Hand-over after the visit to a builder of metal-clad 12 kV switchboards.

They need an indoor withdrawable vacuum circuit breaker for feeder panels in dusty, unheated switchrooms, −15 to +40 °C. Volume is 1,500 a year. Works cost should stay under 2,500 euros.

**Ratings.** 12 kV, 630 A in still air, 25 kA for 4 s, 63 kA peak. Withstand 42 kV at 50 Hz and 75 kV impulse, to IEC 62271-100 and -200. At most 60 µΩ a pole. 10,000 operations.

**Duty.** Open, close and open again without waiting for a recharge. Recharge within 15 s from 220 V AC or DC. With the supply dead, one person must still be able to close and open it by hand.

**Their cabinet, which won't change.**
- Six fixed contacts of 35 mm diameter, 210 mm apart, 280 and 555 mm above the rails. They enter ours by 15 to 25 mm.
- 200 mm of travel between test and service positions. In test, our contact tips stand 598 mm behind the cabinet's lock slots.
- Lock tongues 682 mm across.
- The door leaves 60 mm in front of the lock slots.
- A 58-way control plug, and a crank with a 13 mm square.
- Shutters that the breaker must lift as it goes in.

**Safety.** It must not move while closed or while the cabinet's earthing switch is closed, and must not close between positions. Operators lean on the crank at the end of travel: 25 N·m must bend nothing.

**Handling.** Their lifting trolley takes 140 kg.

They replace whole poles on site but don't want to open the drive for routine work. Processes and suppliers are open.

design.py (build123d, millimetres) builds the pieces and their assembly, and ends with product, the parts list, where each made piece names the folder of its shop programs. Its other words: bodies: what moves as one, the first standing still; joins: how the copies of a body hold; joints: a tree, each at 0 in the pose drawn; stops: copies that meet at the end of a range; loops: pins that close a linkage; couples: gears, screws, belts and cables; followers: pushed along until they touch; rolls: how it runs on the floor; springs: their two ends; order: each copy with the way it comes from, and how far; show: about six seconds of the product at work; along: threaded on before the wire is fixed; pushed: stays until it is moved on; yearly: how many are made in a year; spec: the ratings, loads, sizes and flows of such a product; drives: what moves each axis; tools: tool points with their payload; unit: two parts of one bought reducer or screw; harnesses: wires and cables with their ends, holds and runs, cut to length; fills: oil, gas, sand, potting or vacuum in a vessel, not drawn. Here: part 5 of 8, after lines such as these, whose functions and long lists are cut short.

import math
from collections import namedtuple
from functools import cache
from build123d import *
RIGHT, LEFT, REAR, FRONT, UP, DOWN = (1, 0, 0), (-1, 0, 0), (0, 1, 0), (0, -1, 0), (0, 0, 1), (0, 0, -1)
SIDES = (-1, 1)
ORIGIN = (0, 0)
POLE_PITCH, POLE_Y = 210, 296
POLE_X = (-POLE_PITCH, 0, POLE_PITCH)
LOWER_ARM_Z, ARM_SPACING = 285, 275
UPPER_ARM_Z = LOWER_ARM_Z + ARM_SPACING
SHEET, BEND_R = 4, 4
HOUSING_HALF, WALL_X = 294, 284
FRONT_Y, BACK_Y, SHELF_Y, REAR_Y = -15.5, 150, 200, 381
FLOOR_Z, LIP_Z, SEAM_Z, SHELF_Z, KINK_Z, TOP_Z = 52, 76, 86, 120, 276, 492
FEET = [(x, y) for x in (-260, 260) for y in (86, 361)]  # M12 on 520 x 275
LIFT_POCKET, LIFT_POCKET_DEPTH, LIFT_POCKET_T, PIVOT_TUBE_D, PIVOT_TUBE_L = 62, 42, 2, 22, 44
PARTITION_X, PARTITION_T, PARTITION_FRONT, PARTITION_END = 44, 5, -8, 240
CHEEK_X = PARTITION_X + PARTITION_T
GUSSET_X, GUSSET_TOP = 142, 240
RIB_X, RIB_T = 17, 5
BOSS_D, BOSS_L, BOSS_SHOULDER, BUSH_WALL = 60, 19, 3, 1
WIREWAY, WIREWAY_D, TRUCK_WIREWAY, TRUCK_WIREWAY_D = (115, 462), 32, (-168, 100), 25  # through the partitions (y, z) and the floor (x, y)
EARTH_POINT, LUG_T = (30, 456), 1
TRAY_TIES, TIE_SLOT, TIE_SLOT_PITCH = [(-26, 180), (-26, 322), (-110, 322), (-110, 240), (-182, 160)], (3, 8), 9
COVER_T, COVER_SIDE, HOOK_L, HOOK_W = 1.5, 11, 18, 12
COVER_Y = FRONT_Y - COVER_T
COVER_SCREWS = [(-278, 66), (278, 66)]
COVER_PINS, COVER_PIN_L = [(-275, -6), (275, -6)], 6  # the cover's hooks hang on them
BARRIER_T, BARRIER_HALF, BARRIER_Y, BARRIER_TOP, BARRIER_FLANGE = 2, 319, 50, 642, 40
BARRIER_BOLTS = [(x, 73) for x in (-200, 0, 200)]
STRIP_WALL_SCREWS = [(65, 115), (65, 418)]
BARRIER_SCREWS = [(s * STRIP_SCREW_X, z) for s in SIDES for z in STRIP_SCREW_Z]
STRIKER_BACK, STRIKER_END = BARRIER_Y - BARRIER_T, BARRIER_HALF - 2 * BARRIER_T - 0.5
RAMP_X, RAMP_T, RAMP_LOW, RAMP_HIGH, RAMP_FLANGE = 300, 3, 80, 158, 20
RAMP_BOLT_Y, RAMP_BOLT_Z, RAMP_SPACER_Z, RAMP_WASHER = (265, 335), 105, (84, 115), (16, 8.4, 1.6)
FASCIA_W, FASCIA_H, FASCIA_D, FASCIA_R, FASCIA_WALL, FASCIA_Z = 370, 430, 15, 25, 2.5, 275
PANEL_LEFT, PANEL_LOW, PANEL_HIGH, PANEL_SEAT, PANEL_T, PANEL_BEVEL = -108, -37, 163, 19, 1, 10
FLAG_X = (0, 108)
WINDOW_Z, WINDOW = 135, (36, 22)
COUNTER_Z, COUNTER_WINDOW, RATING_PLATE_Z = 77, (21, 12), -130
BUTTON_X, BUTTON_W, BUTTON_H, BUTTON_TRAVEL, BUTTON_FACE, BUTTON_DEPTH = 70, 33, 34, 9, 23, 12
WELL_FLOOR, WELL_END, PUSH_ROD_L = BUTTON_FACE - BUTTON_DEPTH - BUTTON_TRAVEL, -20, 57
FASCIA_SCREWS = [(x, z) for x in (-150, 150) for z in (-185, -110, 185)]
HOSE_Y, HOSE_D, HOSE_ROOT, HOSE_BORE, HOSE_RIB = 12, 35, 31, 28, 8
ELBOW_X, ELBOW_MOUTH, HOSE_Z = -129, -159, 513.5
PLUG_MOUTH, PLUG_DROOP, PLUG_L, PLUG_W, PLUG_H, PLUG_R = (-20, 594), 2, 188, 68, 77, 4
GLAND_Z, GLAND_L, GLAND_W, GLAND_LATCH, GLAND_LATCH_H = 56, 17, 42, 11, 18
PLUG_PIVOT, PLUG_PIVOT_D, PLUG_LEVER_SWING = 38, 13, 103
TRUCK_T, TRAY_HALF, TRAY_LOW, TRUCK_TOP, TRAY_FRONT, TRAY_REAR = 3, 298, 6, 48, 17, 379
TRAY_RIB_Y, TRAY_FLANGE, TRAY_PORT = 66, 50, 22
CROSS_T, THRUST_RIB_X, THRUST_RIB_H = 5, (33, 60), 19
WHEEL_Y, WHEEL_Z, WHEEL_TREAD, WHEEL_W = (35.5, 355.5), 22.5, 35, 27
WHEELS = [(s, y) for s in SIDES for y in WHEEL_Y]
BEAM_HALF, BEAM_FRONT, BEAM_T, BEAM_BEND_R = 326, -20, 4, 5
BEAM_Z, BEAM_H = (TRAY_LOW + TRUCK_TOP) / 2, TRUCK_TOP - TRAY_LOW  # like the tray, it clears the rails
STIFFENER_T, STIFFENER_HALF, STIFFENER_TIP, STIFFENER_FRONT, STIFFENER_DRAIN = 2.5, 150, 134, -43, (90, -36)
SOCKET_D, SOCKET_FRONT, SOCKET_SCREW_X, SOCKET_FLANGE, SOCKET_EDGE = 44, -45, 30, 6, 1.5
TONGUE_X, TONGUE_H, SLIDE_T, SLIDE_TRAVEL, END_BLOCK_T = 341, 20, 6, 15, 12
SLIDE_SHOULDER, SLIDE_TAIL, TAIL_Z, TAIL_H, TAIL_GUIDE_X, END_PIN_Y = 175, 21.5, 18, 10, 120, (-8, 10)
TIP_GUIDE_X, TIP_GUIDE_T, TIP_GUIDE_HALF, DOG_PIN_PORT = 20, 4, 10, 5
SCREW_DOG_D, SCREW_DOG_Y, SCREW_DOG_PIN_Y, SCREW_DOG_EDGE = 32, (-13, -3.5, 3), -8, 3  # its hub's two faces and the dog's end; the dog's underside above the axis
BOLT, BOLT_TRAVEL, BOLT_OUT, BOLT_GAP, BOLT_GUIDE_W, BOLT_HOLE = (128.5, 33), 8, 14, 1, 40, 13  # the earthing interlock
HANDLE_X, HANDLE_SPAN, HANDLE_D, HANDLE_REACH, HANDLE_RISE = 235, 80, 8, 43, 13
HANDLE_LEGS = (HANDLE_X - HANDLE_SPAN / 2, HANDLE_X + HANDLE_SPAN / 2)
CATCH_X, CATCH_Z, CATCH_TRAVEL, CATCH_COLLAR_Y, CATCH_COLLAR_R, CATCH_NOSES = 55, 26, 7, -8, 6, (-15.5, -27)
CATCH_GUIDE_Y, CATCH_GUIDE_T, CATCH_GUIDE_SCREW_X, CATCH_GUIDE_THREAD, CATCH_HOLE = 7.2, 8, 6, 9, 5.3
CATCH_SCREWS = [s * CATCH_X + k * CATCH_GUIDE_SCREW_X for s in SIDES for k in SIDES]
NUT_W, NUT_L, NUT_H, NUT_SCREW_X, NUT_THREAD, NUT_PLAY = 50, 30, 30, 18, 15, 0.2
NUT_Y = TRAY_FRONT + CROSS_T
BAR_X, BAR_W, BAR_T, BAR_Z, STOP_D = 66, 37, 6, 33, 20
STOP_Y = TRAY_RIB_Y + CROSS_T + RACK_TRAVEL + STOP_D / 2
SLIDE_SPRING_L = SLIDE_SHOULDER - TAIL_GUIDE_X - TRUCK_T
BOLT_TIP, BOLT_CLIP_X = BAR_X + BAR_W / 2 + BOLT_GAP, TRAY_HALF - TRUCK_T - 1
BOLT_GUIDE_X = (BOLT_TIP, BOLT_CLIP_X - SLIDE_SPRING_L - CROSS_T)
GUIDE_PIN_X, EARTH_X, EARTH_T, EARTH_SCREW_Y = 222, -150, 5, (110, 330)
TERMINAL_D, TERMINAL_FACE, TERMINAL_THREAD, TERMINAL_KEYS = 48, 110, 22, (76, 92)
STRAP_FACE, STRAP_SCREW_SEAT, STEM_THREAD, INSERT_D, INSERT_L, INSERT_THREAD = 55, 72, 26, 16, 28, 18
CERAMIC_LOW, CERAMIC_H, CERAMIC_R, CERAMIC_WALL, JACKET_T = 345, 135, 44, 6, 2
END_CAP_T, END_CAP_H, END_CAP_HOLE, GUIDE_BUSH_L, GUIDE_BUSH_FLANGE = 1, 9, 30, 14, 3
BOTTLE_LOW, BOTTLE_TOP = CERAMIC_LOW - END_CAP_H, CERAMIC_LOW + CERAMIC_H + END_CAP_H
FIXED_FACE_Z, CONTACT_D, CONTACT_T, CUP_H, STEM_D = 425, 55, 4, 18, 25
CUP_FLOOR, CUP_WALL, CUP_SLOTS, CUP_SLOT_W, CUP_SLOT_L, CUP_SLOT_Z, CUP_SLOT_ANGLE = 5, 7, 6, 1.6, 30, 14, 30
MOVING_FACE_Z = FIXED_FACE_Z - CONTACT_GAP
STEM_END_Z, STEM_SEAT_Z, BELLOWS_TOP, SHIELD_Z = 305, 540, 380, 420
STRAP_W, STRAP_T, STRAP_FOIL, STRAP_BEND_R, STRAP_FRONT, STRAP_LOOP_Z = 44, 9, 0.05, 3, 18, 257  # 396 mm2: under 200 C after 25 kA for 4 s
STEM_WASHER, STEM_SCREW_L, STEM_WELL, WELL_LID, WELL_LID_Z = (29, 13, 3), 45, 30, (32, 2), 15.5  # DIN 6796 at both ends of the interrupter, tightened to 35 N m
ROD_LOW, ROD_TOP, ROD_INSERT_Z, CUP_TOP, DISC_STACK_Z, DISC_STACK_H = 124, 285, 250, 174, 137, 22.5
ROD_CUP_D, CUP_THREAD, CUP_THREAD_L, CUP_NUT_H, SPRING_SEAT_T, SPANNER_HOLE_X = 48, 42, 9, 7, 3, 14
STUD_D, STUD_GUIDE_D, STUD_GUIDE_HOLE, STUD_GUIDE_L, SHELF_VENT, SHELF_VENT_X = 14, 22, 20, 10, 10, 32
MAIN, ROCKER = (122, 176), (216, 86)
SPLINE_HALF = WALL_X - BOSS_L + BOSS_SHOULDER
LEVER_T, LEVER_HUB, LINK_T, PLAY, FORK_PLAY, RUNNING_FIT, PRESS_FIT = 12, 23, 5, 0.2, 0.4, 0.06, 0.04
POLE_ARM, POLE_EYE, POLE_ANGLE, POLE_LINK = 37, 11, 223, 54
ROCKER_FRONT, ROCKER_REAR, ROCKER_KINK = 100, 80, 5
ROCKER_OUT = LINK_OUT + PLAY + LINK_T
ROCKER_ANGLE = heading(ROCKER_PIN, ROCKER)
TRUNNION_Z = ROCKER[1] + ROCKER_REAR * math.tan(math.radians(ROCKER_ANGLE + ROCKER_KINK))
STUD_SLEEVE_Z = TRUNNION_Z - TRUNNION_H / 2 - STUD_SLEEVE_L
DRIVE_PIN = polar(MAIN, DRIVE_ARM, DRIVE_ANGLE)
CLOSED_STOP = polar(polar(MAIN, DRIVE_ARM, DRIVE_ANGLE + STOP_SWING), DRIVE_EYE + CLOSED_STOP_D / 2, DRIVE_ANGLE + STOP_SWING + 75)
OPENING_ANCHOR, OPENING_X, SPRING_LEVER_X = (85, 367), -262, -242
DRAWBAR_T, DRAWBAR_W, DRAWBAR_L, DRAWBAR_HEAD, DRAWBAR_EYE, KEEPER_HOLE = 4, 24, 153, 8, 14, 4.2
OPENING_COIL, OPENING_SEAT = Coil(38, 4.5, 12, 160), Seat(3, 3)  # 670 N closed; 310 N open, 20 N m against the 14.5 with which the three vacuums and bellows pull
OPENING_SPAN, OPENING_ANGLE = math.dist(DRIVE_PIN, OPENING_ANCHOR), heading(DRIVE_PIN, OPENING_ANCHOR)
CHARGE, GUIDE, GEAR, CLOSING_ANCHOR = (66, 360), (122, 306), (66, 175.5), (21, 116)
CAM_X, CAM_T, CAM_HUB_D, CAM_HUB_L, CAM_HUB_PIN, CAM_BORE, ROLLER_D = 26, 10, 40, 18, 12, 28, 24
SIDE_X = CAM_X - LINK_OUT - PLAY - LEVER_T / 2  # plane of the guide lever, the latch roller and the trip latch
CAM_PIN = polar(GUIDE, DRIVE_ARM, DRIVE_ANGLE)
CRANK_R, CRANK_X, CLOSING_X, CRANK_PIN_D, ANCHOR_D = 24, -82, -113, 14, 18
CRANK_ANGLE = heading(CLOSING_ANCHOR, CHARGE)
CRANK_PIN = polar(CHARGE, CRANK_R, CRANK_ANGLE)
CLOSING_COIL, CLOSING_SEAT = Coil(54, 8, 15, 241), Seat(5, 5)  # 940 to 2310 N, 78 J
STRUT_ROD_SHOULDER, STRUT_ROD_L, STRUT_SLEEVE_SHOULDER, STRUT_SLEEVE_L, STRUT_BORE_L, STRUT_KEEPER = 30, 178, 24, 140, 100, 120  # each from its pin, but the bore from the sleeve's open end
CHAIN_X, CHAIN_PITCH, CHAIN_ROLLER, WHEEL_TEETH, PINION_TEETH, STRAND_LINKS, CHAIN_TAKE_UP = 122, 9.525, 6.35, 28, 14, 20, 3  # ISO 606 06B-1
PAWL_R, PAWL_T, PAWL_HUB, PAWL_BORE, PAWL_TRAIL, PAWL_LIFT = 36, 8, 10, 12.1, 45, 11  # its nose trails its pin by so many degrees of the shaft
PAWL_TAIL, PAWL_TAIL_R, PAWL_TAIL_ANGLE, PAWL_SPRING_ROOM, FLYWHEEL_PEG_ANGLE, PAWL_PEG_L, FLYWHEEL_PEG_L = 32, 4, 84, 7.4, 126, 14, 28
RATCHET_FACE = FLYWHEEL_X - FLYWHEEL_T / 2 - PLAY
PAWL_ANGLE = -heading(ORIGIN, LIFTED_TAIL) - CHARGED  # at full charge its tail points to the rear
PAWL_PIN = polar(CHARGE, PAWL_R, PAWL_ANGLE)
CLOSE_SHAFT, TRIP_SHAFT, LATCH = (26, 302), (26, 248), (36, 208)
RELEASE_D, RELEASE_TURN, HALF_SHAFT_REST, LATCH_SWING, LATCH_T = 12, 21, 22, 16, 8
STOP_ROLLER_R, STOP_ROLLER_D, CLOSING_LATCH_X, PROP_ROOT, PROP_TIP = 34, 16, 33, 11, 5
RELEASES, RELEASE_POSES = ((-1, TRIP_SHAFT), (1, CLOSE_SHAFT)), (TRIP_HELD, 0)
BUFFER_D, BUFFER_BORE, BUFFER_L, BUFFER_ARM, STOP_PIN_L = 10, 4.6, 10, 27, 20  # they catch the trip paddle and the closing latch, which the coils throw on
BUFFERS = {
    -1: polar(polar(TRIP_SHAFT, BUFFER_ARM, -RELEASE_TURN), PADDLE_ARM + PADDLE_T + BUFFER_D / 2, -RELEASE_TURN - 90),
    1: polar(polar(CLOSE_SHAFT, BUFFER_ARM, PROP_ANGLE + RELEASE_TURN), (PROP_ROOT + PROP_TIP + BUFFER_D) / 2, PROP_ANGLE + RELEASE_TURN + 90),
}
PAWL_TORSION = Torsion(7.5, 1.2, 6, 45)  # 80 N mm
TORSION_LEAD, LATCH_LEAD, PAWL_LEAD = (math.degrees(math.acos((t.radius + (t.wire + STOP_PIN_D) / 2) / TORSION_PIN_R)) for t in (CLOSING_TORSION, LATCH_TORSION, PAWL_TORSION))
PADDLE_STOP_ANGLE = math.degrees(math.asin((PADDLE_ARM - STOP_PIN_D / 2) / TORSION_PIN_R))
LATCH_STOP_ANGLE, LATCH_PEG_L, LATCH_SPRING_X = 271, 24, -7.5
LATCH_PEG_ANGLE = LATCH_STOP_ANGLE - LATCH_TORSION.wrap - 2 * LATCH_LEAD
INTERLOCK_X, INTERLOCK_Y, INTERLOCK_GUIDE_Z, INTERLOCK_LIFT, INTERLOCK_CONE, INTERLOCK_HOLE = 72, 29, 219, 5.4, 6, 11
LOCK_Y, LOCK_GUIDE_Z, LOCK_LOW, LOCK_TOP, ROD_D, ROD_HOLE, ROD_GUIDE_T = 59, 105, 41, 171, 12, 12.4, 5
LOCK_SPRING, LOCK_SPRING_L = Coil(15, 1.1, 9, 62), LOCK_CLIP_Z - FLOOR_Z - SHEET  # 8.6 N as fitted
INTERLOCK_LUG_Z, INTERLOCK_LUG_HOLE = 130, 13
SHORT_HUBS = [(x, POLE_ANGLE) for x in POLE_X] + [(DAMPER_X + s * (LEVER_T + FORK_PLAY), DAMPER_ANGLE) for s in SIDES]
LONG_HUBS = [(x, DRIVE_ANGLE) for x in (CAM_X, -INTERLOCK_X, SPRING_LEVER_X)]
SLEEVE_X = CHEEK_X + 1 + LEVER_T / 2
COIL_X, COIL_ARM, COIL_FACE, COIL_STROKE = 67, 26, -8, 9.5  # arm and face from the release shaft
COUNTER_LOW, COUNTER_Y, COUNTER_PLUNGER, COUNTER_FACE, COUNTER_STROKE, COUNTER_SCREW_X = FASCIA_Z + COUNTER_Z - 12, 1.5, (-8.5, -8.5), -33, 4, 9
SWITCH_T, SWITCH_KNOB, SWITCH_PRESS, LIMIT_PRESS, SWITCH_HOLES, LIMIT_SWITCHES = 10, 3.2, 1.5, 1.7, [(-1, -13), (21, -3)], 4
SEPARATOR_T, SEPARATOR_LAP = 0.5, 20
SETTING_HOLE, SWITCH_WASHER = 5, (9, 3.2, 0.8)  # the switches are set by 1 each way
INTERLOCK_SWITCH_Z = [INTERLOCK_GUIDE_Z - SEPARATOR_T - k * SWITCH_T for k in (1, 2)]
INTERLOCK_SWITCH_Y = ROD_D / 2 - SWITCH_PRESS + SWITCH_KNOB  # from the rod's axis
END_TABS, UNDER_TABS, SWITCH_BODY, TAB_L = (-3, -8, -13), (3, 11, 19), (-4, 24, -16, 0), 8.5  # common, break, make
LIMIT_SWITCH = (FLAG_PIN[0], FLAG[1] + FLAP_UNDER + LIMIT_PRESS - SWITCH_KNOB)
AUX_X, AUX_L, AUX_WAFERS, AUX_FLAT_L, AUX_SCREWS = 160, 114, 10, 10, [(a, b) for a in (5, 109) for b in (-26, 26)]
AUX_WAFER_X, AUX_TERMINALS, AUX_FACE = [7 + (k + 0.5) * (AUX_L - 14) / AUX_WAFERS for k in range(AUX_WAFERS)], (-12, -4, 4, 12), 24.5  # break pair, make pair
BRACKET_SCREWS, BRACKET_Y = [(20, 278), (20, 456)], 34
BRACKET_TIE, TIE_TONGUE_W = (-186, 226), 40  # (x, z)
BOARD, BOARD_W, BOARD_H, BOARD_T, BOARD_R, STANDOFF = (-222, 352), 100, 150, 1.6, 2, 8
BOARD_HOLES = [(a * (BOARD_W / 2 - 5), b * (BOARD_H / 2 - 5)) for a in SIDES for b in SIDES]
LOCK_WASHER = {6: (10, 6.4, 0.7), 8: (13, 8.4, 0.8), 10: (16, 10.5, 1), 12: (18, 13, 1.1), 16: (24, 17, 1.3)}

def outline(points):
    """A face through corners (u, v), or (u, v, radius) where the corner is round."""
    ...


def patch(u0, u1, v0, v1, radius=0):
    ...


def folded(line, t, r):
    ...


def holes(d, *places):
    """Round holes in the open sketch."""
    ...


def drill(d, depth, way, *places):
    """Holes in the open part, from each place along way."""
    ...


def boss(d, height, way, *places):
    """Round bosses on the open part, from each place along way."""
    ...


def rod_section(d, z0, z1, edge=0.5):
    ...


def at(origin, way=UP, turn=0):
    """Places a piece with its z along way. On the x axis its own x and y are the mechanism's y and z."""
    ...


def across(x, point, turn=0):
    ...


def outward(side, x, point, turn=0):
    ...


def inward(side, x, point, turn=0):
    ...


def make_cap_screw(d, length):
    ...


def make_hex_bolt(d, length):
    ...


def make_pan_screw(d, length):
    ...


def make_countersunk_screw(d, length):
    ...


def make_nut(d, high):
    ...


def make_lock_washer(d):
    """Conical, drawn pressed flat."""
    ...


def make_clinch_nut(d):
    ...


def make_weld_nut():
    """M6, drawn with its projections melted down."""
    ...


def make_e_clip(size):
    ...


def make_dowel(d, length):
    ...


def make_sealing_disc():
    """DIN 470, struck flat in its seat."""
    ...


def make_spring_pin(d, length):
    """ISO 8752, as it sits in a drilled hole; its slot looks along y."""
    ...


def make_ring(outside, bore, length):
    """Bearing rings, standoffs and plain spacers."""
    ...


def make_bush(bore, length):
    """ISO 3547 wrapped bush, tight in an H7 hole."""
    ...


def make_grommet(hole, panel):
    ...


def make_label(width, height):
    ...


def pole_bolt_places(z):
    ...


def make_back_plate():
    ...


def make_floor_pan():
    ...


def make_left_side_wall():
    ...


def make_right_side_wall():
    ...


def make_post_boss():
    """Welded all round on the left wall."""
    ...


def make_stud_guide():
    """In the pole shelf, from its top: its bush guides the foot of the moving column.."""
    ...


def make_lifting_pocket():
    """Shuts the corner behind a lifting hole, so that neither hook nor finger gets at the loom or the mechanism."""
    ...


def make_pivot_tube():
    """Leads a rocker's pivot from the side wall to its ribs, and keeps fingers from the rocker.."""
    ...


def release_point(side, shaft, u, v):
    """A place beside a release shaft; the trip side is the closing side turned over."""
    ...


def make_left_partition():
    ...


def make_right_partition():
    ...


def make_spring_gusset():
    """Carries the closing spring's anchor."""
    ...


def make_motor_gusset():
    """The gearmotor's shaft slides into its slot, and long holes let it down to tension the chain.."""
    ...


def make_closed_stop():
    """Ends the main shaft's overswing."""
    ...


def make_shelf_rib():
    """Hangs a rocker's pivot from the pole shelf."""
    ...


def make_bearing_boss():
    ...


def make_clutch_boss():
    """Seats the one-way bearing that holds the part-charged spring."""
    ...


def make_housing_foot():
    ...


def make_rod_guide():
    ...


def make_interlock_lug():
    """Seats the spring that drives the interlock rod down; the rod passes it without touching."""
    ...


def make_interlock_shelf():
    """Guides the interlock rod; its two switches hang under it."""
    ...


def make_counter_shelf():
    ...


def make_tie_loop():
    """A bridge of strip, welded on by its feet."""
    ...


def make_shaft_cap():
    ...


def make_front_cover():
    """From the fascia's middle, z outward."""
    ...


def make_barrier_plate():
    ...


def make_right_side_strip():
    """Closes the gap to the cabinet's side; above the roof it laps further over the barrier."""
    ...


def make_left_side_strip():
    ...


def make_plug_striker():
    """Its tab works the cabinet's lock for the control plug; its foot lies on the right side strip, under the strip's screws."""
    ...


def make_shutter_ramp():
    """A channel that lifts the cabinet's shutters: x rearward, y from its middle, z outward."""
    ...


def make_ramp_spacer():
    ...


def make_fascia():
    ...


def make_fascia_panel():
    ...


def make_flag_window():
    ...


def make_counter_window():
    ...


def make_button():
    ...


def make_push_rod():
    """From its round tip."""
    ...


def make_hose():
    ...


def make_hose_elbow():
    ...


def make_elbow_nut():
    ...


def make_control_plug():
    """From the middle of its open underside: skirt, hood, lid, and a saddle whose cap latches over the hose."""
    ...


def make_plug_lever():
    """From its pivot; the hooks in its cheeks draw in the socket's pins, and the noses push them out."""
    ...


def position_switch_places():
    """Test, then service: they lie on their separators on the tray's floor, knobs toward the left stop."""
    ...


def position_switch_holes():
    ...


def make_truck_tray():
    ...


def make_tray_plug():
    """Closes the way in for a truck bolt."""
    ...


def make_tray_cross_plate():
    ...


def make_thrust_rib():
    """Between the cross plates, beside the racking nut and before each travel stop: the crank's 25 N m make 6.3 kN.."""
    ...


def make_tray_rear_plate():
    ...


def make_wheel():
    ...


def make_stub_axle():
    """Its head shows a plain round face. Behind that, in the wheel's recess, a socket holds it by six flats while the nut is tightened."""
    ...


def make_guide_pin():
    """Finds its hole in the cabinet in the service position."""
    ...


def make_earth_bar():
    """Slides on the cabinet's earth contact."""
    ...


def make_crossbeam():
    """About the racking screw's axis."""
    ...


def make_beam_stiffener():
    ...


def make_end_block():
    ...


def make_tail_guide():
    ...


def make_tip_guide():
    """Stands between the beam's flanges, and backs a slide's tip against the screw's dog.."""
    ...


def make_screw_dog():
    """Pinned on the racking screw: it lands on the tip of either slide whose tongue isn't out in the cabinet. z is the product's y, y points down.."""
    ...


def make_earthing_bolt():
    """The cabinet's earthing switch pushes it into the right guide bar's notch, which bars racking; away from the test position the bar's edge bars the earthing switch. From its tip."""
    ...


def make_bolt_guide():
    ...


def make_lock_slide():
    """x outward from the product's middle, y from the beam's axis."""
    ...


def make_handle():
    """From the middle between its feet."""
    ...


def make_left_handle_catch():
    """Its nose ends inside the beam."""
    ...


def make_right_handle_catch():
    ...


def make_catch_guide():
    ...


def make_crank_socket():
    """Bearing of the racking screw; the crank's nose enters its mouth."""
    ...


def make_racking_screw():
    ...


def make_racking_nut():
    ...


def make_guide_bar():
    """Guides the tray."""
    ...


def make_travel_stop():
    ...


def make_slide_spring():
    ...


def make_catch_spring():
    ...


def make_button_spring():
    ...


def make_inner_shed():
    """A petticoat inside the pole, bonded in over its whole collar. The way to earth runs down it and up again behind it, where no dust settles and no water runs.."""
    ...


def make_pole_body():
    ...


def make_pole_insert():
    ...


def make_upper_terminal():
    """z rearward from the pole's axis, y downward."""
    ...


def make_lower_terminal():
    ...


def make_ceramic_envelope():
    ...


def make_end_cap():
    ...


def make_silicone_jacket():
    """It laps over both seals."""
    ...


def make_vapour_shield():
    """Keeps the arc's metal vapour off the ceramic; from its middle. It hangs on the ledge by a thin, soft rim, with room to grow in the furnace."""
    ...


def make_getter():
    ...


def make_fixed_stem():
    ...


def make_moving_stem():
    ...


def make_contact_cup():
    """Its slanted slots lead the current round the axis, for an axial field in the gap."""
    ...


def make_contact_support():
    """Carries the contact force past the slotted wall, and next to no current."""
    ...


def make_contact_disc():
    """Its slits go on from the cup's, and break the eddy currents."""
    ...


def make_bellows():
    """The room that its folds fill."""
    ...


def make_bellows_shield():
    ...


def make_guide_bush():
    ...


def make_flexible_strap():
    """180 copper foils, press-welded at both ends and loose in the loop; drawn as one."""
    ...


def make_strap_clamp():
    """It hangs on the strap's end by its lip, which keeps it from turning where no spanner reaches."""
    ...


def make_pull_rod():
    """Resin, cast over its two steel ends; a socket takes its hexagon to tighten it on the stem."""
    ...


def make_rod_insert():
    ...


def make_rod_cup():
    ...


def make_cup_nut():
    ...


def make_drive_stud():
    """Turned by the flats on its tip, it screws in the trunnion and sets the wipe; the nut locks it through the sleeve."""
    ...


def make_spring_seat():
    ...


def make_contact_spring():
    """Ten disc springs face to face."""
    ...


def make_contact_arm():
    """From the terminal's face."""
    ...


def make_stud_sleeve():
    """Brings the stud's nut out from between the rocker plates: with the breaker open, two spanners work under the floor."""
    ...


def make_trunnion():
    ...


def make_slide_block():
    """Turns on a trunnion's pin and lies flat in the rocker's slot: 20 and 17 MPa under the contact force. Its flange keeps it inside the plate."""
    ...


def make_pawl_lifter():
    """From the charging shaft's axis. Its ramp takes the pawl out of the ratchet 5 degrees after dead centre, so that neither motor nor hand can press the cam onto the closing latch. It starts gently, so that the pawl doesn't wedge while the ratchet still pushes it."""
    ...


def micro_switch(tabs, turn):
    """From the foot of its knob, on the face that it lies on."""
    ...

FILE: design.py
def make_position_switch():
    return micro_switch(tuple((SWITCH_BODY[1], v) for v in END_TABS), 0)


def make_limit_switch():
    return micro_switch(tuple((u, SWITCH_BODY[2]) for u in UNDER_TABS), -90)


@cache
def separator(past_end, past_underside, corner=2):
    """Insulating sheet between a micro switch and the steel that it is screwed to."""
    u0, u1, v0, v1 = SWITCH_BODY
    with BuildPart() as sheet:
        with BuildSketch():
            add(outline([(u0 - 2, v0 - past_underside, corner), (u1 + past_end, v0 - past_underside, 2), (u1 + past_end, v1 + 1, 2), (u0 - 2, v1 + 1, 2)]))
            holes(3.2, *SWITCH_HOLES)
        extrude(amount=-SEPARATOR_T)
    return sheet.part


def make_tray_separator():
    return separator(SEPARATOR_LAP, 2)


def make_partition_separator():
    return separator(2, SEPARATOR_LAP, 15)  # its corner clears the clutch boss's weld


@cache
def make_switch_knob():
    with BuildPart() as knob:
        revolve(Pos(0, 0, SWITCH_T / 2) * outline([(0, -5), (2, -5), (2, SWITCH_KNOB, 1.8), (0, SWITCH_KNOB)]), Axis((0, 0, SWITCH_T / 2), REAR))
    return knob.part


def make_auxiliary_switch():
    back = BACK_Y - SHEET - GUIDE[0]
    with BuildPart() as switch:
        extrude(patch(back - 2, back, -32, 32), AUX_L)
        extrude(patch(-18, back - 1, -18, 18, 4), AUX_L)
        extrude([Plane.XY.offset(z - 4) * patch(-22, back - 3, -22, 22, 6) for z in AUX_WAFER_X], 8)
        boss(5.5, 2.5, RIGHT, *[(-AUX_FACE, v, z) for z in AUX_WAFER_X for v in AUX_TERMINALS])  # terminals
        drill(16.2, 20, UP, (0, 0, 0))
        drill(4.5, 2, LEFT, *[(back, b, a) for a, b in AUX_SCREWS])
    return switch.part


def make_auxiliary_rotor():
    with BuildPart() as rotor:
        revolve(rod_section(16, -10, 20), Axis.Z)
        with BuildSketch(Plane.XY.offset(-10)):
            Circle(RELEASE_D / 2)
            add(patch(4.03, 7, -7, 7), mode=Mode.SUBTRACT)
        extrude(amount=8.2, mode=Mode.SUBTRACT)
    return rotor.part


def make_board_bracket():
    low, high = BRACKET_SCREWS[0][1] - 10, BRACKET_SCREWS[1][1] + 10
    left, right, tip = BRACKET_TIE[0] - TIE_TONGUE_W / 2, BRACKET_TIE[0] + TIE_TONGUE_W / 2, BRACKET_TIE[1] - 12
    with BuildPart() as bracket:
        extrude(Plane.XY.offset(low) * folded([(-WALL_X, 10), (-WALL_X, BRACKET_Y), (right, BRACKET_Y)], 2, 2), high - low)
        with BuildSketch(Plane.XZ.offset(-BRACKET_Y)):  # a tongue takes the pull of the loom off the lower plug
            add(outline([(left, low), (left + 10, tip, 5), (right - 10, tip, 5), (right, low)]))
            with Locations(BRACKET_TIE), GridLocations(0, TIE_SLOT_PITCH, 1, 2):
                RectangleRounded(*TIE_SLOT, 1, rotation=90, mode=Mode.SUBTRACT)
        extrude(amount=2)
        drill(4.5, 2, RIGHT, *[(-WALL_X, *p) for p in BRACKET_SCREWS])
        drill(4.2, 2, FRONT, *[(BOARD[0] + a, BRACKET_Y, BOARD[1] + b) for a, b in BOARD_HOLES])
    return bracket.part


def make_control_board():
    with BuildPart() as board:
        with BuildSketch():
            RectangleRounded(BOARD_W, BOARD_H, BOARD_R)
            holes(3.2, *BOARD_HOLES)
        extrude(amount=BOARD_T)
    return board.part


# ======== Places that repeat

ON_PLUG = Pos(PLUG_MOUTH[0], HOSE_Y, PLUG_MOUTH[1]) * Rot(0, PLUG_DROOP, 0) * Pos(GLAND_L + PLUG_L / 2, 0, -GLAND_Z)
ON_PIVOT = ON_PLUG * Pos(0, 0, PLUG_PIVOT)
ON_FASCIA = at((0, COVER_Y, FASCIA_Z), FRONT)
POLES = [Pos(x, POLE_Y, 0) for x in POLE_X]
CONTACT_FACES = [pole * at((0, 0, z), way) for pole in POLES for z, way in ((MOVING_FACE_Z, UP), (FIXED_FACE_Z, DOWN))]
ARMS = [at((x, 0, z), REAR) for x in POLE_X for z in (LOWER_ARM_Z, UPPER_ARM_Z)]
SLIDES = [Rot(0, 0, a) * at((0, 0, BEAM_Z), FRONT) for a in (180, 0)]
SLIDE_SPRINGS = [outward(s, TAIL_GUIDE_X + TRUCK_T, (0, TAIL_Z)) for s in SIDES] + [across(BOLT_CLIP_X - SLIDE_SPRING_L, BOLT)]
SHORT_LEVERS, LONG_LEVERS = ([across(x, MAIN, angle) for x, angle in hubs] for hubs in (SHORT_HUBS, LONG_HUBS))
SLEEVES = [outward(s, SLEEVE_X, MAIN, a) for s, a in ((-1, 180 - POLE_ANGLE), (1, POLE_ANGLE))]
BEARINGS = [outward(s, SPLINE_HALF, MAIN) for s in SIDES] + [outward(-1, CHEEK_X + BOSS_SHOULDER, CHARGE)]
CLUTCH = across(CHEEK_X + BOSS_SHOULDER, CHARGE)
ON_PAWL = across(RATCHET_FACE, PAWL_PIN, PAWL_ANGLE)
PAWL_SPRING = ON_PAWL * at((0, 0, PAWL_TORSION.wire / 2 + PLAY - PAWL_T - PAWL_SPRING_ROOM), UP, FLYWHEEL_PEG_ANGLE + PAWL_LEAD)
COILS = [Plane((s * COIL_X, *release_point(s, p, COIL_ARM, COIL_FACE)), REAR, (0, 0, s)).location for s, p in RELEASES]
PADDLES = [outward(s, 0, p, turn) for (s, p), turn in zip(RELEASES, RELEASE_POSES)]
RELEASE_SPRINGS = [outward(s, CHEEK_X + 2, p, PADDLE_STOP_ANGLE + TORSION_LEAD) for s, p in RELEASES]
BUFFER_PINS = [across(-PARTITION_X - STOP_PIN_L, BUFFERS[-1]), across(CLOSING_LATCH_X - 1, BUFFERS[1])]
LATCH_SPRING = across(LATCH_SPRING_X, LATCH, LATCH_PEG_ANGLE + LATCH_LEAD)
SWITCH_SCREWS = [at(p, DOWN) for p in position_switch_holes()], [inward(1, PARTITION_X, (LIMIT_SWITCH[0] + u, LIMIT_SWITCH[1] + v)) for u, v in SWITCH_HOLES]
DRAWBAR_ENDS = [(OPENING_X + PLAY / 2, DRIVE_PIN, OPENING_ANGLE), (OPENING_X - PLAY / 2 - DRAWBAR_T, OPENING_ANCHOR, OPENING_ANGLE + 180)]
OPENING_SEATS = [Pos(OPENING_X, *p) * Rot(angle + 90, 0, 0) * Pos(0, 0, -DRAWBAR_L) for _, p, angle in DRAWBAR_ENDS]
OPENING_SPRING = OPENING_SEATS[1] * Pos(0, 0, OPENING_SEAT.flange)
STRUT_SLEEVE, STRUT_ROD = Pos(CLOSING_X, *CLOSING_ANCHOR) * Rot(CRANK_ANGLE - 90, 0, 0), Pos(CLOSING_X, *CRANK_PIN) * Rot(CRANK_ANGLE + 90, 0, 0)
CLOSING_SEATS = [STRUT_SLEEVE * Pos(0, 0, STRUT_SLEEVE_SHOULDER), STRUT_ROD * Pos(0, 0, STRUT_ROD_SHOULDER)]
CLOSING_SPRING = CLOSING_SEATS[0] * Pos(0, 0, CLOSING_SEAT.flange)
ROLLERS = [across(CAM_X, CAM_PIN), across(SIDE_X, DRIVE_PIN)]
LIMIT_PLACES = [across(CHEEK_X + SEPARATOR_T + k * SWITCH_T, LIMIT_SWITCH) for k in range(LIMIT_SWITCHES)]
INTERLOCK_PLACES = [at((INTERLOCK_X, INTERLOCK_Y + INTERLOCK_SWITCH_Y, z + SWITCH_T), DOWN) for z in INTERLOCK_SWITCH_Z]
INTERLOCK_SCREWS = [INTERLOCK_PLACES[0] * at((*p, -SEPARATOR_T - ROD_GUIDE_T), DOWN) for p in SWITCH_HOLES]
ON_BOARD = at((BOARD[0], BRACKET_Y - STANDOFF, BOARD[1]), FRONT)
INSIDE_Z, ROOF_Z, WALL_Y = FLOOR_Z + SHEET, TOP_Z - SHEET, BACK_Y - SHEET
LOCK_SPRINGS = [(-INTERLOCK_X, LOCK_Y, INSIDE_Z), (INTERLOCK_X, INTERLOCK_Y, INTERLOCK_LUG_Z - LOCK_SPRING_L)]
Loop = namedtuple("Loop", "plate foot rise along bundle")
TIE_LOOPS = {
    "inlet": Loop("Back plate-1", (ELBOW_X, 72, ROOF_Z), DOWN, REAR, 22),
    "supply": Loop("Back plate-1", (-175, 108, ROOF_Z), DOWN, LEFT, 9),
    "left": Loop("Back plate-1", (-85, WIREWAY[0], ROOF_Z), DOWN, RIGHT, 18),
    "middle": Loop("Back plate-1", (0, WIREWAY[0], ROOF_Z), DOWN, RIGHT, 18),
    "right": Loop("Back plate-1", (85, WIREWAY[0], ROOF_Z), DOWN, RIGHT, 18),
    "bay": Loop("Back plate-1", (155, WIREWAY[0], ROOF_Z), DOWN, RIGHT, 17),
    "switch": Loop("Back plate-1", (AUX_X + AUX_L / 2, 66, ROOF_Z), DOWN, FRONT, 17),
    "side": Loop("Right side wall-1", (WALL_X, 22, 402), LEFT, DOWN, 17),
    "right wall": Loop("Back plate-1", (104, WALL_Y, 375), FRONT, DOWN, 10),
    "chain": Loop("Back plate-1", (CHAIN_X + 6, WALL_Y, 283), FRONT, RIGHT, 5),
    "motor": Loop("Motor gusset-1", (GUSSET_X + SHEET / 2, 100, GUSSET_TOP), UP, FRONT, 5),
    "left wall": Loop("Back plate-1", (TRUCK_WIREWAY[0], WALL_Y, 410), FRONT, DOWN, 12),
    "board": Loop("Back plate-1", (TRUCK_WIREWAY[0], WALL_Y, 303), FRONT, DOWN, 12),
    "trip": Loop("Back plate-1", (-100, WALL_Y, 290), FRONT, RIGHT, 5),
    "truck": Loop("Spring gusset-1", (-GUSSET_X - SHEET, 80, 168), LEFT, DOWN, 6),
    "interlock": Loop("Right partition-1", (CHEEK_X, 128, 251), RIGHT, DOWN, 6),
}

if __name__ == "__main__":
    assembly = Compound(children=[
        Pos(0, 0, 0) * make_back_plate(),  # Back plate-1
        Pos(0, 0, 0) * make_floor_pan(),  # Floor pan-1
        across(-WALL_X - SHEET, ORIGIN) * make_left_side_wall(),  # Left side wall-1
        across(WALL_X, ORIGIN) * make_right_side_wall(),  # Right side wall-1
        across(-WALL_X, OPENING_ANCHOR) * make_post_boss(),  # Post boss-1
        *[pole * Pos(0, 0, SHELF_Z) * make_stud_guide() for pole in POLES],  # Stud guide
        *[pole * Pos(0, 0, SHELF_Z - STUD_GUIDE_L) * make_bush(STUD_D, STUD_GUIDE_L) for pole in POLES],  # Stud bush
        *[Plane((s * (WALL_X - LIFT_POCKET_DEPTH), WALL_Y, ROOF_Z), way, (s, 0, 0)).location * make_lifting_pocket() for s, way in zip(SIDES, (DOWN, FRONT))],  # Lifting pocket
        *[inward(s, WALL_X, ROCKER) * make_pivot_tube() for s in SIDES],  # Pivot tube
        across(-CHEEK_X, ORIGIN) * make_left_partition(),  # Left partition-1
        across(PARTITION_X, ORIGIN) * make_right_partition(),  # Right partition-1
        across(-GUSSET_X - SHEET, ORIGIN) * make_spring_gusset(),  # Spring gusset-1
        across(GUSSET_X, ORIGIN) * make_motor_gusset(),  # Motor gusset-1
        inward(1, PARTITION_X, CLOSED_STOP) * make_closed_stop(),  # Closed stop-1
        *[across(x + a, ROCKER) * make_shelf_rib() for x in POLE_X for a in (-RIB_X - RIB_T, RIB_X)],  # Shelf rib
        *[place * Pos(0, 0, -BOSS_SHOULDER) * make_bearing_boss() for place in BEARINGS],  # Bearing boss
        CLUTCH * Pos(0, 0, -BOSS_SHOULDER) * make_clutch_boss(),  # Clutch boss-1
        across(RATCHET_FACE - PAWL_T, CHARGE) * make_pawl_lifter(),  # Pawl lifter-1
        *[Pos(*p, TRUCK_TOP) * make_housing_foot() for p in FEET],  # Housing foot
        at((-INTERLOCK_X, LOCK_Y, LOCK_GUIDE_Z), UP, 180) * make_rod_guide(),  # Rod guide-1
        Pos(INTERLOCK_X, INTERLOCK_Y, INTERLOCK_GUIDE_Z) * make_interlock_shelf(),  # Interlock shelf-1
        Pos(INTERLOCK_X, INTERLOCK_Y, INTERLOCK_LUG_Z) * make_interlock_lug(),  # Interlock lug-1
        Pos(0, COUNTER_Y, COUNTER_LOW) * make_counter_shelf(),  # Counter shelf-1
        *[Plane(loop.foot, loop.along, loop.rise).location * make_tie_loop() for loop in TIE_LOOPS.values()],  # Tie loop
        outward(-1, CHEEK_X + LUG_T, EARTH_POINT) * make_lock_washer(6),  # Earth lock washer-1
        outward(-1, CHEEK_X + LUG_T + LOCK_WASHER[6][2], EARTH_POINT) * make_hex_bolt(6, 12),  # Earth screw-1
        inward(-1, PARTITION_X, EARTH_POINT) * make_clinch_nut(6),  # Earth nut-1
        *[outward(s, PARTITION_X, p) * make_bush(RELEASE_D, PARTITION_T) for s in SIDES for p in (GUIDE, CLOSE_SHAFT, TRIP_SHAFT)],  # Partition bush
        *[outward(s, PARTITION_X, WIREWAY) * make_grommet(WIREWAY_D, PARTITION_T) for s in SIDES],  # Partition grommet
        at((*TRUCK_WIREWAY, INSIDE_Z), DOWN) * make_grommet(TRUCK_WIREWAY_D, SHEET),  # Floor grommet-1
        *[outward(s, WALL_X + SHEET, MAIN) * make_shaft_cap() for s in SIDES],  # Shaft cap
        *[outward(s, WALL_X + SHEET, (125, 419)) * make_label(30, 36) for s in SIDES],  # Lifting label

        ON_FASCIA * make_front_cover(),  # Front cover-1
        *[at((x, COVER_Y, z), FRONT) * make_pan_screw(6, 10) for x, z in COVER_SCREWS],  # Cover screw
        *[at((x, FRONT_Y + SHEET, z), REAR) * make_clinch_nut(6) for x, z in COVER_SCREWS],  # Cover nut
        *[Pos(*p, ROOF_Z) * make_dowel(4, COVER_PIN_L) for p in COVER_PINS],  # Cover pin
        ON_FASCIA * Pos(-236, 154) * make_label(100, 110),  # Warning label-1
        ON_FASCIA * make_fascia(),  # Fascia-1
        *[ON_FASCIA * at((*p, -COVER_T), DOWN) * make_pan_screw(3.5, 9.5) for p in FASCIA_SCREWS],  # Fascia screw
        ON_FASCIA * Pos(0, 0, PANEL_SEAT) * make_fascia_panel(),  # Fascia panel-1
        *[ON_FASCIA * Pos(x, WINDOW_Z, PANEL_SEAT) * make_flag_window() for x in FLAG_X],  # Flag window
        ON_FASCIA * Pos(0, COUNTER_Z, PANEL_SEAT) * make_counter_window(),  # Counter window-1
        ON_FASCIA * Pos(0, RATING_PLATE_Z, FASCIA_D) * make_label(169, 71),  # Rating plate-1
        ON_FASCIA * Pos(-BUTTON_X, 0, BUTTON_FACE - BUTTON_DEPTH) * make_button(),  # Open button-1
        ON_FASCIA * Pos(BUTTON_X, 0, BUTTON_FACE - BUTTON_DEPTH) * make_button(),  # Close button-1
        *[ON_FASCIA * Pos(s * BUTTON_X, 0, BUTTON_FACE - FASCIA_WALL - PUSH_ROD_L) * make_push_rod() for s in SIDES],  # Push rod
        *[ON_FASCIA * Pos(s * BUTTON_X, 0, WELL_FLOOR) * make_button_spring() for s in SIDES],  # Button spring
        *[ON_FASCIA * Pos(s * BUTTON_X, 0, WELL_END - 0.7) * make_e_clip(5) for s in SIDES],  # Push rod clip

        Pos(0, 0, 0) * make_barrier_plate(),  # Barrier plate-1
        *[Pos(*p, TOP_Z + BARRIER_T) * make_hex_bolt(6, 12) for p in BARRIER_BOLTS],  # Barrier bolt
        *[at((*p, ROOF_Z), DOWN) * make_clinch_nut(6) for p in BARRIER_BOLTS],  # Roof nut
        Pos(0, 0, 0) * make_left_side_strip(),  # Left side strip-1
        Pos(0, 0, 0) * make_right_side_strip(),  # Right side strip-1
        Pos(0, 0, 0) * make_plug_striker(),  # Plug striker-1
        *[at((x, BARRIER_Y + BARRIER_T, z), REAR) * make_clinch_nut(6) for x, z in BARRIER_SCREWS],  # Barrier nut
        *[at((x, (STRIKER_BACK if x > 0 else BARRIER_Y) - BARRIER_T, z), FRONT) * make_pan_screw(6, 12) for x, z in BARRIER_SCREWS],  # Barrier screw
        *[outward(s, WALL_X + SHEET + BARRIER_T, p) * make_pan_screw(6, 12) for s in SIDES for p in STRIP_WALL_SCREWS],  # Strip screw
        *[inward(s, WALL_X, p) * make_clinch_nut(6) for s in SIDES for p in STRIP_WALL_SCREWS],  # Strip nut
        at((210, BARRIER_Y, 604), FRONT) * make_label(82, 68),  # Plug label-1
        *[outward(s, RAMP_X, (0, (RAMP_LOW + RAMP_HIGH) / 2)) * make_shutter_ramp() for s in SIDES],  # Shutter ramp
        *[across(x, ORIGIN) * make_ramp_spacer() for x in (-RAMP_X, WALL_X + SHEET)],  # Ramp spacer
        *[outward(s, RAMP_X + RAMP_T, (y, RAMP_BOLT_Z)) * make_ring(*RAMP_WASHER) for s in SIDES for y in RAMP_BOLT_Y],  # Ramp washer
        *[outward(s, RAMP_X + RAMP_T + RAMP_WASHER[2], (y, RAMP_BOLT_Z)) * make_lock_washer(8) for s in SIDES for y in RAMP_BOLT_Y],  # Ramp lock washer
        *[outward(s, RAMP_X + RAMP_T + RAMP_WASHER[2] + LOCK_WASHER[8][2], (y, RAMP_BOLT_Z)) * make_hex_bolt(8, 30) for s in SIDES for y in RAMP_BOLT_Y],  # Ramp bolt
        *[inward(s, WALL_X, (y, RAMP_BOLT_Z)) * make_clinch_nut(8) for s in SIDES for y in RAMP_BOLT_Y],  # Ramp nut

        Pos(ELBOW_X, HOSE_Y, TOP_Z) * make_hose_elbow(),  # Hose elbow-1
        at((ELBOW_X, HOSE_Y, TOP_Z - SHEET), DOWN) * make_elbow_nut(),  # Elbow nut-1
        Pos(0, HOSE_Y, 0) * make_hose(),  # Corrugated hose-1
        ON_PLUG * make_control_plug(),  # Control plug-1
        ON_PIVOT * make_plug_lever(),  # Plug lever-1

        Pos(0, 0, 0) * make_truck_tray(),  # Truck tray-1
        *[at((0, y + CROSS_T, 0), FRONT) * make_tray_cross_plate() for y in (TRAY_FRONT, TRAY_RIB_Y)],  # Tray cross plate
        *[across(s * x - CROSS_T / 2, (0, TRAY_LOW + TRUCK_T)) * make_thrust_rib() for s in SIDES for x in THRUST_RIB_X],  # Thrust rib
        at((0, TRAY_REAR, 0), FRONT) * make_tray_rear_plate(),  # Tray rear plate-1
        *[across(x, BOLT) * make_bolt_guide() for x in BOLT_GUIDE_X],  # Bolt guide
        across(BOLT_TIP, BOLT) * make_earthing_bolt(),  # Earthing bolt-1
        across(BOLT_CLIP_X, BOLT, 180) * make_e_clip(8),  # Earthing bolt clip-1
        *[outward(s, TRAY_HALF + 0.3, (y, WHEEL_Z)) * make_wheel() for s, y in WHEELS],  # Wheel

        *[outward(s, TRAY_HALF, (y, WHEEL_Z)) * make_stub_axle() for s, y in WHEELS],  # Stub axle
        *[inward(s, TRAY_HALF - TRUCK_T, (y, WHEEL_Z)) * make_nut(10, 8.4) for s, y in WHEELS],  # Axle nut
        *[at((s * GUIDE_PIN_X, TRAY_REAR, BEAM_Z), REAR) * make_guide_pin() for s in SIDES],  # Guide pin
        *[at((s * GUIDE_PIN_X, TRAY_REAR - TRUCK_T, BEAM_Z), FRONT) * make_nut(10, 8.4) for s in SIDES],  # Guide pin nut
        Pos(EARTH_X, 0, TRAY_LOW) * make_earth_bar(),  # Earth bar-1
        *[at((EARTH_X, y, TRAY_LOW - EARTH_T), DOWN) * make_countersunk_screw(6, 16) for y in EARTH_SCREW_Y],  # Earth bar screw
        *[Pos(EARTH_X, y, TRAY_LOW + TRUCK_T) * make_nut(6, 5.2) for y in EARTH_SCREW_Y],  # Earth bar nut
        *[at((*p, TRUCK_TOP - TRUCK_T), DOWN) * make_lock_washer(12) for p in FEET],  # Truck bolt washer
        *[at((*p, TRUCK_TOP - TRUCK_T - LOCK_WASHER[12][2]), DOWN) * make_cap_screw(12, 20) for p in FEET],  # Truck bolt
        *[at((*p, TRAY_LOW), DOWN) * make_tray_plug() for p in FEET],  # Tray plug
        at((0, NUT_Y, BEAM_Z), REAR) * make_racking_nut(),  # Racking nut-1
        *[at((s * NUT_SCREW_X, TRAY_FRONT, BEAM_Z), FRONT) * make_cap_screw(6, 16) for s in SIDES],  # Racking nut screw
        *[place * make_tray_separator() for place in position_switch_places()],  # Tray separator
        *[place * make_position_switch() for place in position_switch_places()],  # Position switch
        *[place * Pos(0, -pressed) * make_switch_knob() for place, pressed in zip(position_switch_places(), (SWITCH_PRESS, 0))],  # Position switch knob
        *[place * make_ring(*SWITCH_WASHER) for place in SWITCH_SCREWS[0]],  # Tray washer
        *[place * Pos(0, 0, SWITCH_WASHER[2]) * make_pan_screw(3, 20) for place in SWITCH_SCREWS[0]],  # Position switch screw
        *[place * Pos(*p, SWITCH_T) * make_nut(3, 2.4) for place in position_switch_places() for p in SWITCH_HOLES],  # Position switch nut

        Pos(0, 0, BEAM_Z) * make_crossbeam(),  # Crossbeam-1
        Pos(0, 0, BEAM_Z) * make_beam_stiffener(),  # Beam stiffener-1
        at((-85, BEAM_FRONT - STIFFENER_T, 22.5), FRONT) * make_label(22, 22),  # Beam label-1
        *[across(x, (0, BEAM_Z)) * make_end_block() for x in (-BEAM_HALF, BEAM_HALF - END_BLOCK_T)],  # End block
        *[Pos(s * (BEAM_HALF - END_BLOCK_T / 2), y, BEAM_Z - 20) * make_dowel(4, 40) for s in SIDES for y in END_PIN_Y],  # End block pin
        *[across(x, (0, BEAM_Z)) * make_tail_guide() for x in (-TAIL_GUIDE_X - TRUCK_T, TAIL_GUIDE_X)],  # Tail guide
        *[place * make_lock_slide() for place in SLIDES],  # Lock slide
        *[across(x, (0, BEAM_Z)) * make_tip_guide() for x in (-TIP_GUIDE_X - TIP_GUIDE_T, TIP_GUIDE_X)],  # Tip guide
        *[place * make_slide_spring() for place in SLIDE_SPRINGS],  # Slide spring
        *[Pos(s * HANDLE_X, -SLIDE_T / 2, BEAM_Z) * make_handle() for s in SIDES],  # Handle
        *[at((s * x, SLIDE_T / 2, BEAM_Z), REAR) * make_cap_screw(5, 16) for s in SIDES for x in HANDLE_LEGS],  # Handle screw
        at((-CATCH_X, 0, CATCH_Z), REAR) * make_left_handle_catch(),  # Left handle catch-1
        at((CATCH_X, 0, CATCH_Z), REAR) * make_right_handle_catch(),  # Right handle catch-1
        *[at((s * CATCH_X, BEAM_FRONT + BEAM_T, CATCH_Z), REAR) * make_catch_spring() for s in SIDES],  # Catch spring
        *[at((s * CATCH_X, CATCH_GUIDE_Y, BEAM_Z), FRONT) * make_catch_guide() for s in SIDES],  # Catch guide
        *[at((x, CATCH_GUIDE_Y, TRAY_LOW), DOWN) * make_countersunk_screw(4, 10) for x in CATCH_SCREWS],  # Catch guide screw
        at((0, BEAM_FRONT - STIFFENER_T, BEAM_Z), FRONT) * make_crank_socket(),  # Crank socket-1
        *[at((s * SOCKET_SCREW_X, BEAM_FRONT - STIFFENER_T - 6, BEAM_Z), FRONT) * make_pan_screw(6, 20) for s in SIDES],  # Socket screw
        *[at((s * SOCKET_SCREW_X, BEAM_FRONT + BEAM_T, BEAM_Z), REAR) * make_weld_nut() for s in SIDES],  # Beam nut
        at((0, 0, BEAM_Z), REAR) * make_racking_screw(),  # Racking screw-1
        at((0, 0, BEAM_Z), REAR) * make_screw_dog(),  # Screw dog-1
        Pos(0, SCREW_DOG_PIN_Y, BEAM_Z - 14) * make_spring_pin(4, 28),  # Screw dog pin-1
        *[Pos(s * BAR_X, 0, BAR_Z) * make_guide_bar() for s in SIDES],  # Guide bar
        *[at((s * BAR_X, STOP_Y, BAR_Z), DOWN) * make_travel_stop() for s in SIDES],  # Travel stop
        *[Pos(s * BAR_X, STOP_Y, BAR_Z + BAR_T) * make_cap_screw(6, 16) for s in SIDES],  # Travel stop screw

        *[pole * make_pole_body() for pole in POLES],  # Pole body
        *[Pos(*p) * make_pole_insert() for p in pole_bolt_places(SHELF_Z)],  # Pole insert
        *[at(p, DOWN) * make_lock_washer(10) for p in pole_bolt_places(SHELF_Z - SHEET)],  # Pole bolt washer
        *[at(p, DOWN) * make_cap_screw(10, 20) for p in pole_bolt_places(SHELF_Z - SHEET - LOCK_WASHER[10][2])],  # Pole bolt
        *[pole * at((0, 0, UPPER_ARM_Z), REAR) * make_upper_terminal() for pole in POLES],  # Upper terminal
        *[pole * at((0, 0, LOWER_ARM_Z), REAR) * make_lower_terminal() for pole in POLES],  # Lower terminal
        *[pole * Pos(0, 0, CERAMIC_LOW) * make_ceramic_envelope() for pole in POLES],  # Ceramic envelope
        *[pole * at((0, 0, z), way) * make_end_cap() for pole in POLES for z, way in ((CERAMIC_LOW, DOWN), (CERAMIC_LOW + CERAMIC_H, UP))],  # End cap
        *[pole * Pos(0, 0, CERAMIC_LOW) * make_silicone_jacket() for pole in POLES],  # Silicone jacket
        *[pole * Pos(0, 0, SHIELD_Z) * make_vapour_shield() for pole in POLES],  # Vapour shield
        *[pole * at((0, 0, BOTTLE_TOP - END_CAP_T), DOWN) * make_getter() for pole in POLES],  # Getter
        *[pole * make_fixed_stem() for pole in POLES],  # Fixed stem
        *[pole * make_moving_stem() for pole in POLES],  # Moving stem
        *[pole * Pos(0, 0, z) * make_ring(*STEM_WASHER) for pole in POLES for z in (STEM_END_Z - STRAP_T - STEM_WASHER[2], UPPER_ARM_Z)],  # Stem washer
        *[pole * Pos(0, 0, UPPER_ARM_Z + STEM_WASHER[2]) * make_cap_screw(12, STEM_SCREW_L) for pole in POLES],  # Stem screw
        *[pole * Pos(0, 0, UPPER_ARM_Z + WELL_LID_Z) * make_sealing_disc() for pole in POLES],  # Sealing disc
        *[face * Pos(0, 0, -CONTACT_T - CUP_H) * make_contact_cup() for face in CONTACT_FACES],  # Contact cup
        *[face * Pos(0, 0, CUP_FLOOR - CONTACT_T - CUP_H) * make_contact_support() for face in CONTACT_FACES],  # Contact support
        *[face * Pos(0, 0, -CONTACT_T) * make_contact_disc() for face in CONTACT_FACES],  # Contact disc
        *[pole * Pos(0, 0, BOTTLE_LOW + END_CAP_T) * make_bellows() for pole in POLES],  # Bellows
        *[pole * Pos(0, 0, BELLOWS_TOP) * make_bellows_shield() for pole in POLES],  # Bellows shield
        *[pole * Pos(0, 0, BOTTLE_LOW) * make_guide_bush() for pole in POLES],  # Guide bush
        *[pole * make_flexible_strap() for pole in POLES],  # Flexible strap
        *[pole * at((0, STRAP_FACE - STRAP_T, LOWER_ARM_Z), FRONT) * make_strap_clamp() for pole in POLES],  # Strap clamp
        *[pole * at((0, STRAP_SCREW_SEAT, LOWER_ARM_Z), REAR) * make_lock_washer(8) for pole in POLES],  # Strap washer
        *[pole * at((0, STRAP_SCREW_SEAT + LOCK_WASHER[8][2], LOWER_ARM_Z), REAR) * make_cap_screw(8, 35) for pole in POLES],  # Strap screw
        *[pole * make_inner_shed() for pole in POLES],  # Inner shed
        *[pole * make_pull_rod() for pole in POLES],  # Pull rod
        *[pole * make_rod_insert() for pole in POLES],  # Rod insert
        *[pole * make_rod_cup() for pole in POLES],  # Rod cup
        *[pole * Pos(0, 0, ROD_LOW) * make_cup_nut() for pole in POLES],  # Cup nut
        *[pole * Pos(0, 0, DISC_STACK_Z) * make_contact_spring() for pole in POLES],  # Contact spring
        *[pole * Pos(0, 0, DISC_STACK_Z - SPRING_SEAT_T) * make_spring_seat() for pole in POLES],  # Spring seat
        *[pole * make_drive_stud() for pole in POLES],  # Drive stud
        *[across(x, (POLE_Y, TRUNNION_Z)) * make_trunnion() for x in POLE_X],  # Trunnion
        *[across(x, (POLE_Y, TRUNNION_Z), ROCKER_ANGLE + ROCKER_KINK) * Rot(90 - 90 * s, 0, 0) * Pos(0, 0, ROCKER_OUT - LINK_T) * make_slide_block() for x in POLE_X for s in SIDES],  # Slide block
        *[pole * Pos(0, 0, STUD_SLEEVE_Z) * make_stud_sleeve() for pole in POLES],  # Stud sleeve
        *[pole * at((0, 0, STUD_SLEEVE_Z), DOWN) * make_lock_washer(12) for pole in POLES],  # Stud lock washer
        *[pole * at((0, 0, STUD_SLEEVE_Z - LOCK_WASHER[12][2]), DOWN, 30) * make_nut(12, 10.8) for pole in POLES],  # Stud nut

        *[arm * Pos(0, 0, POLE_Y + TERMINAL_FACE) * make_contact_arm() for arm in ARMS],  # Contact arm
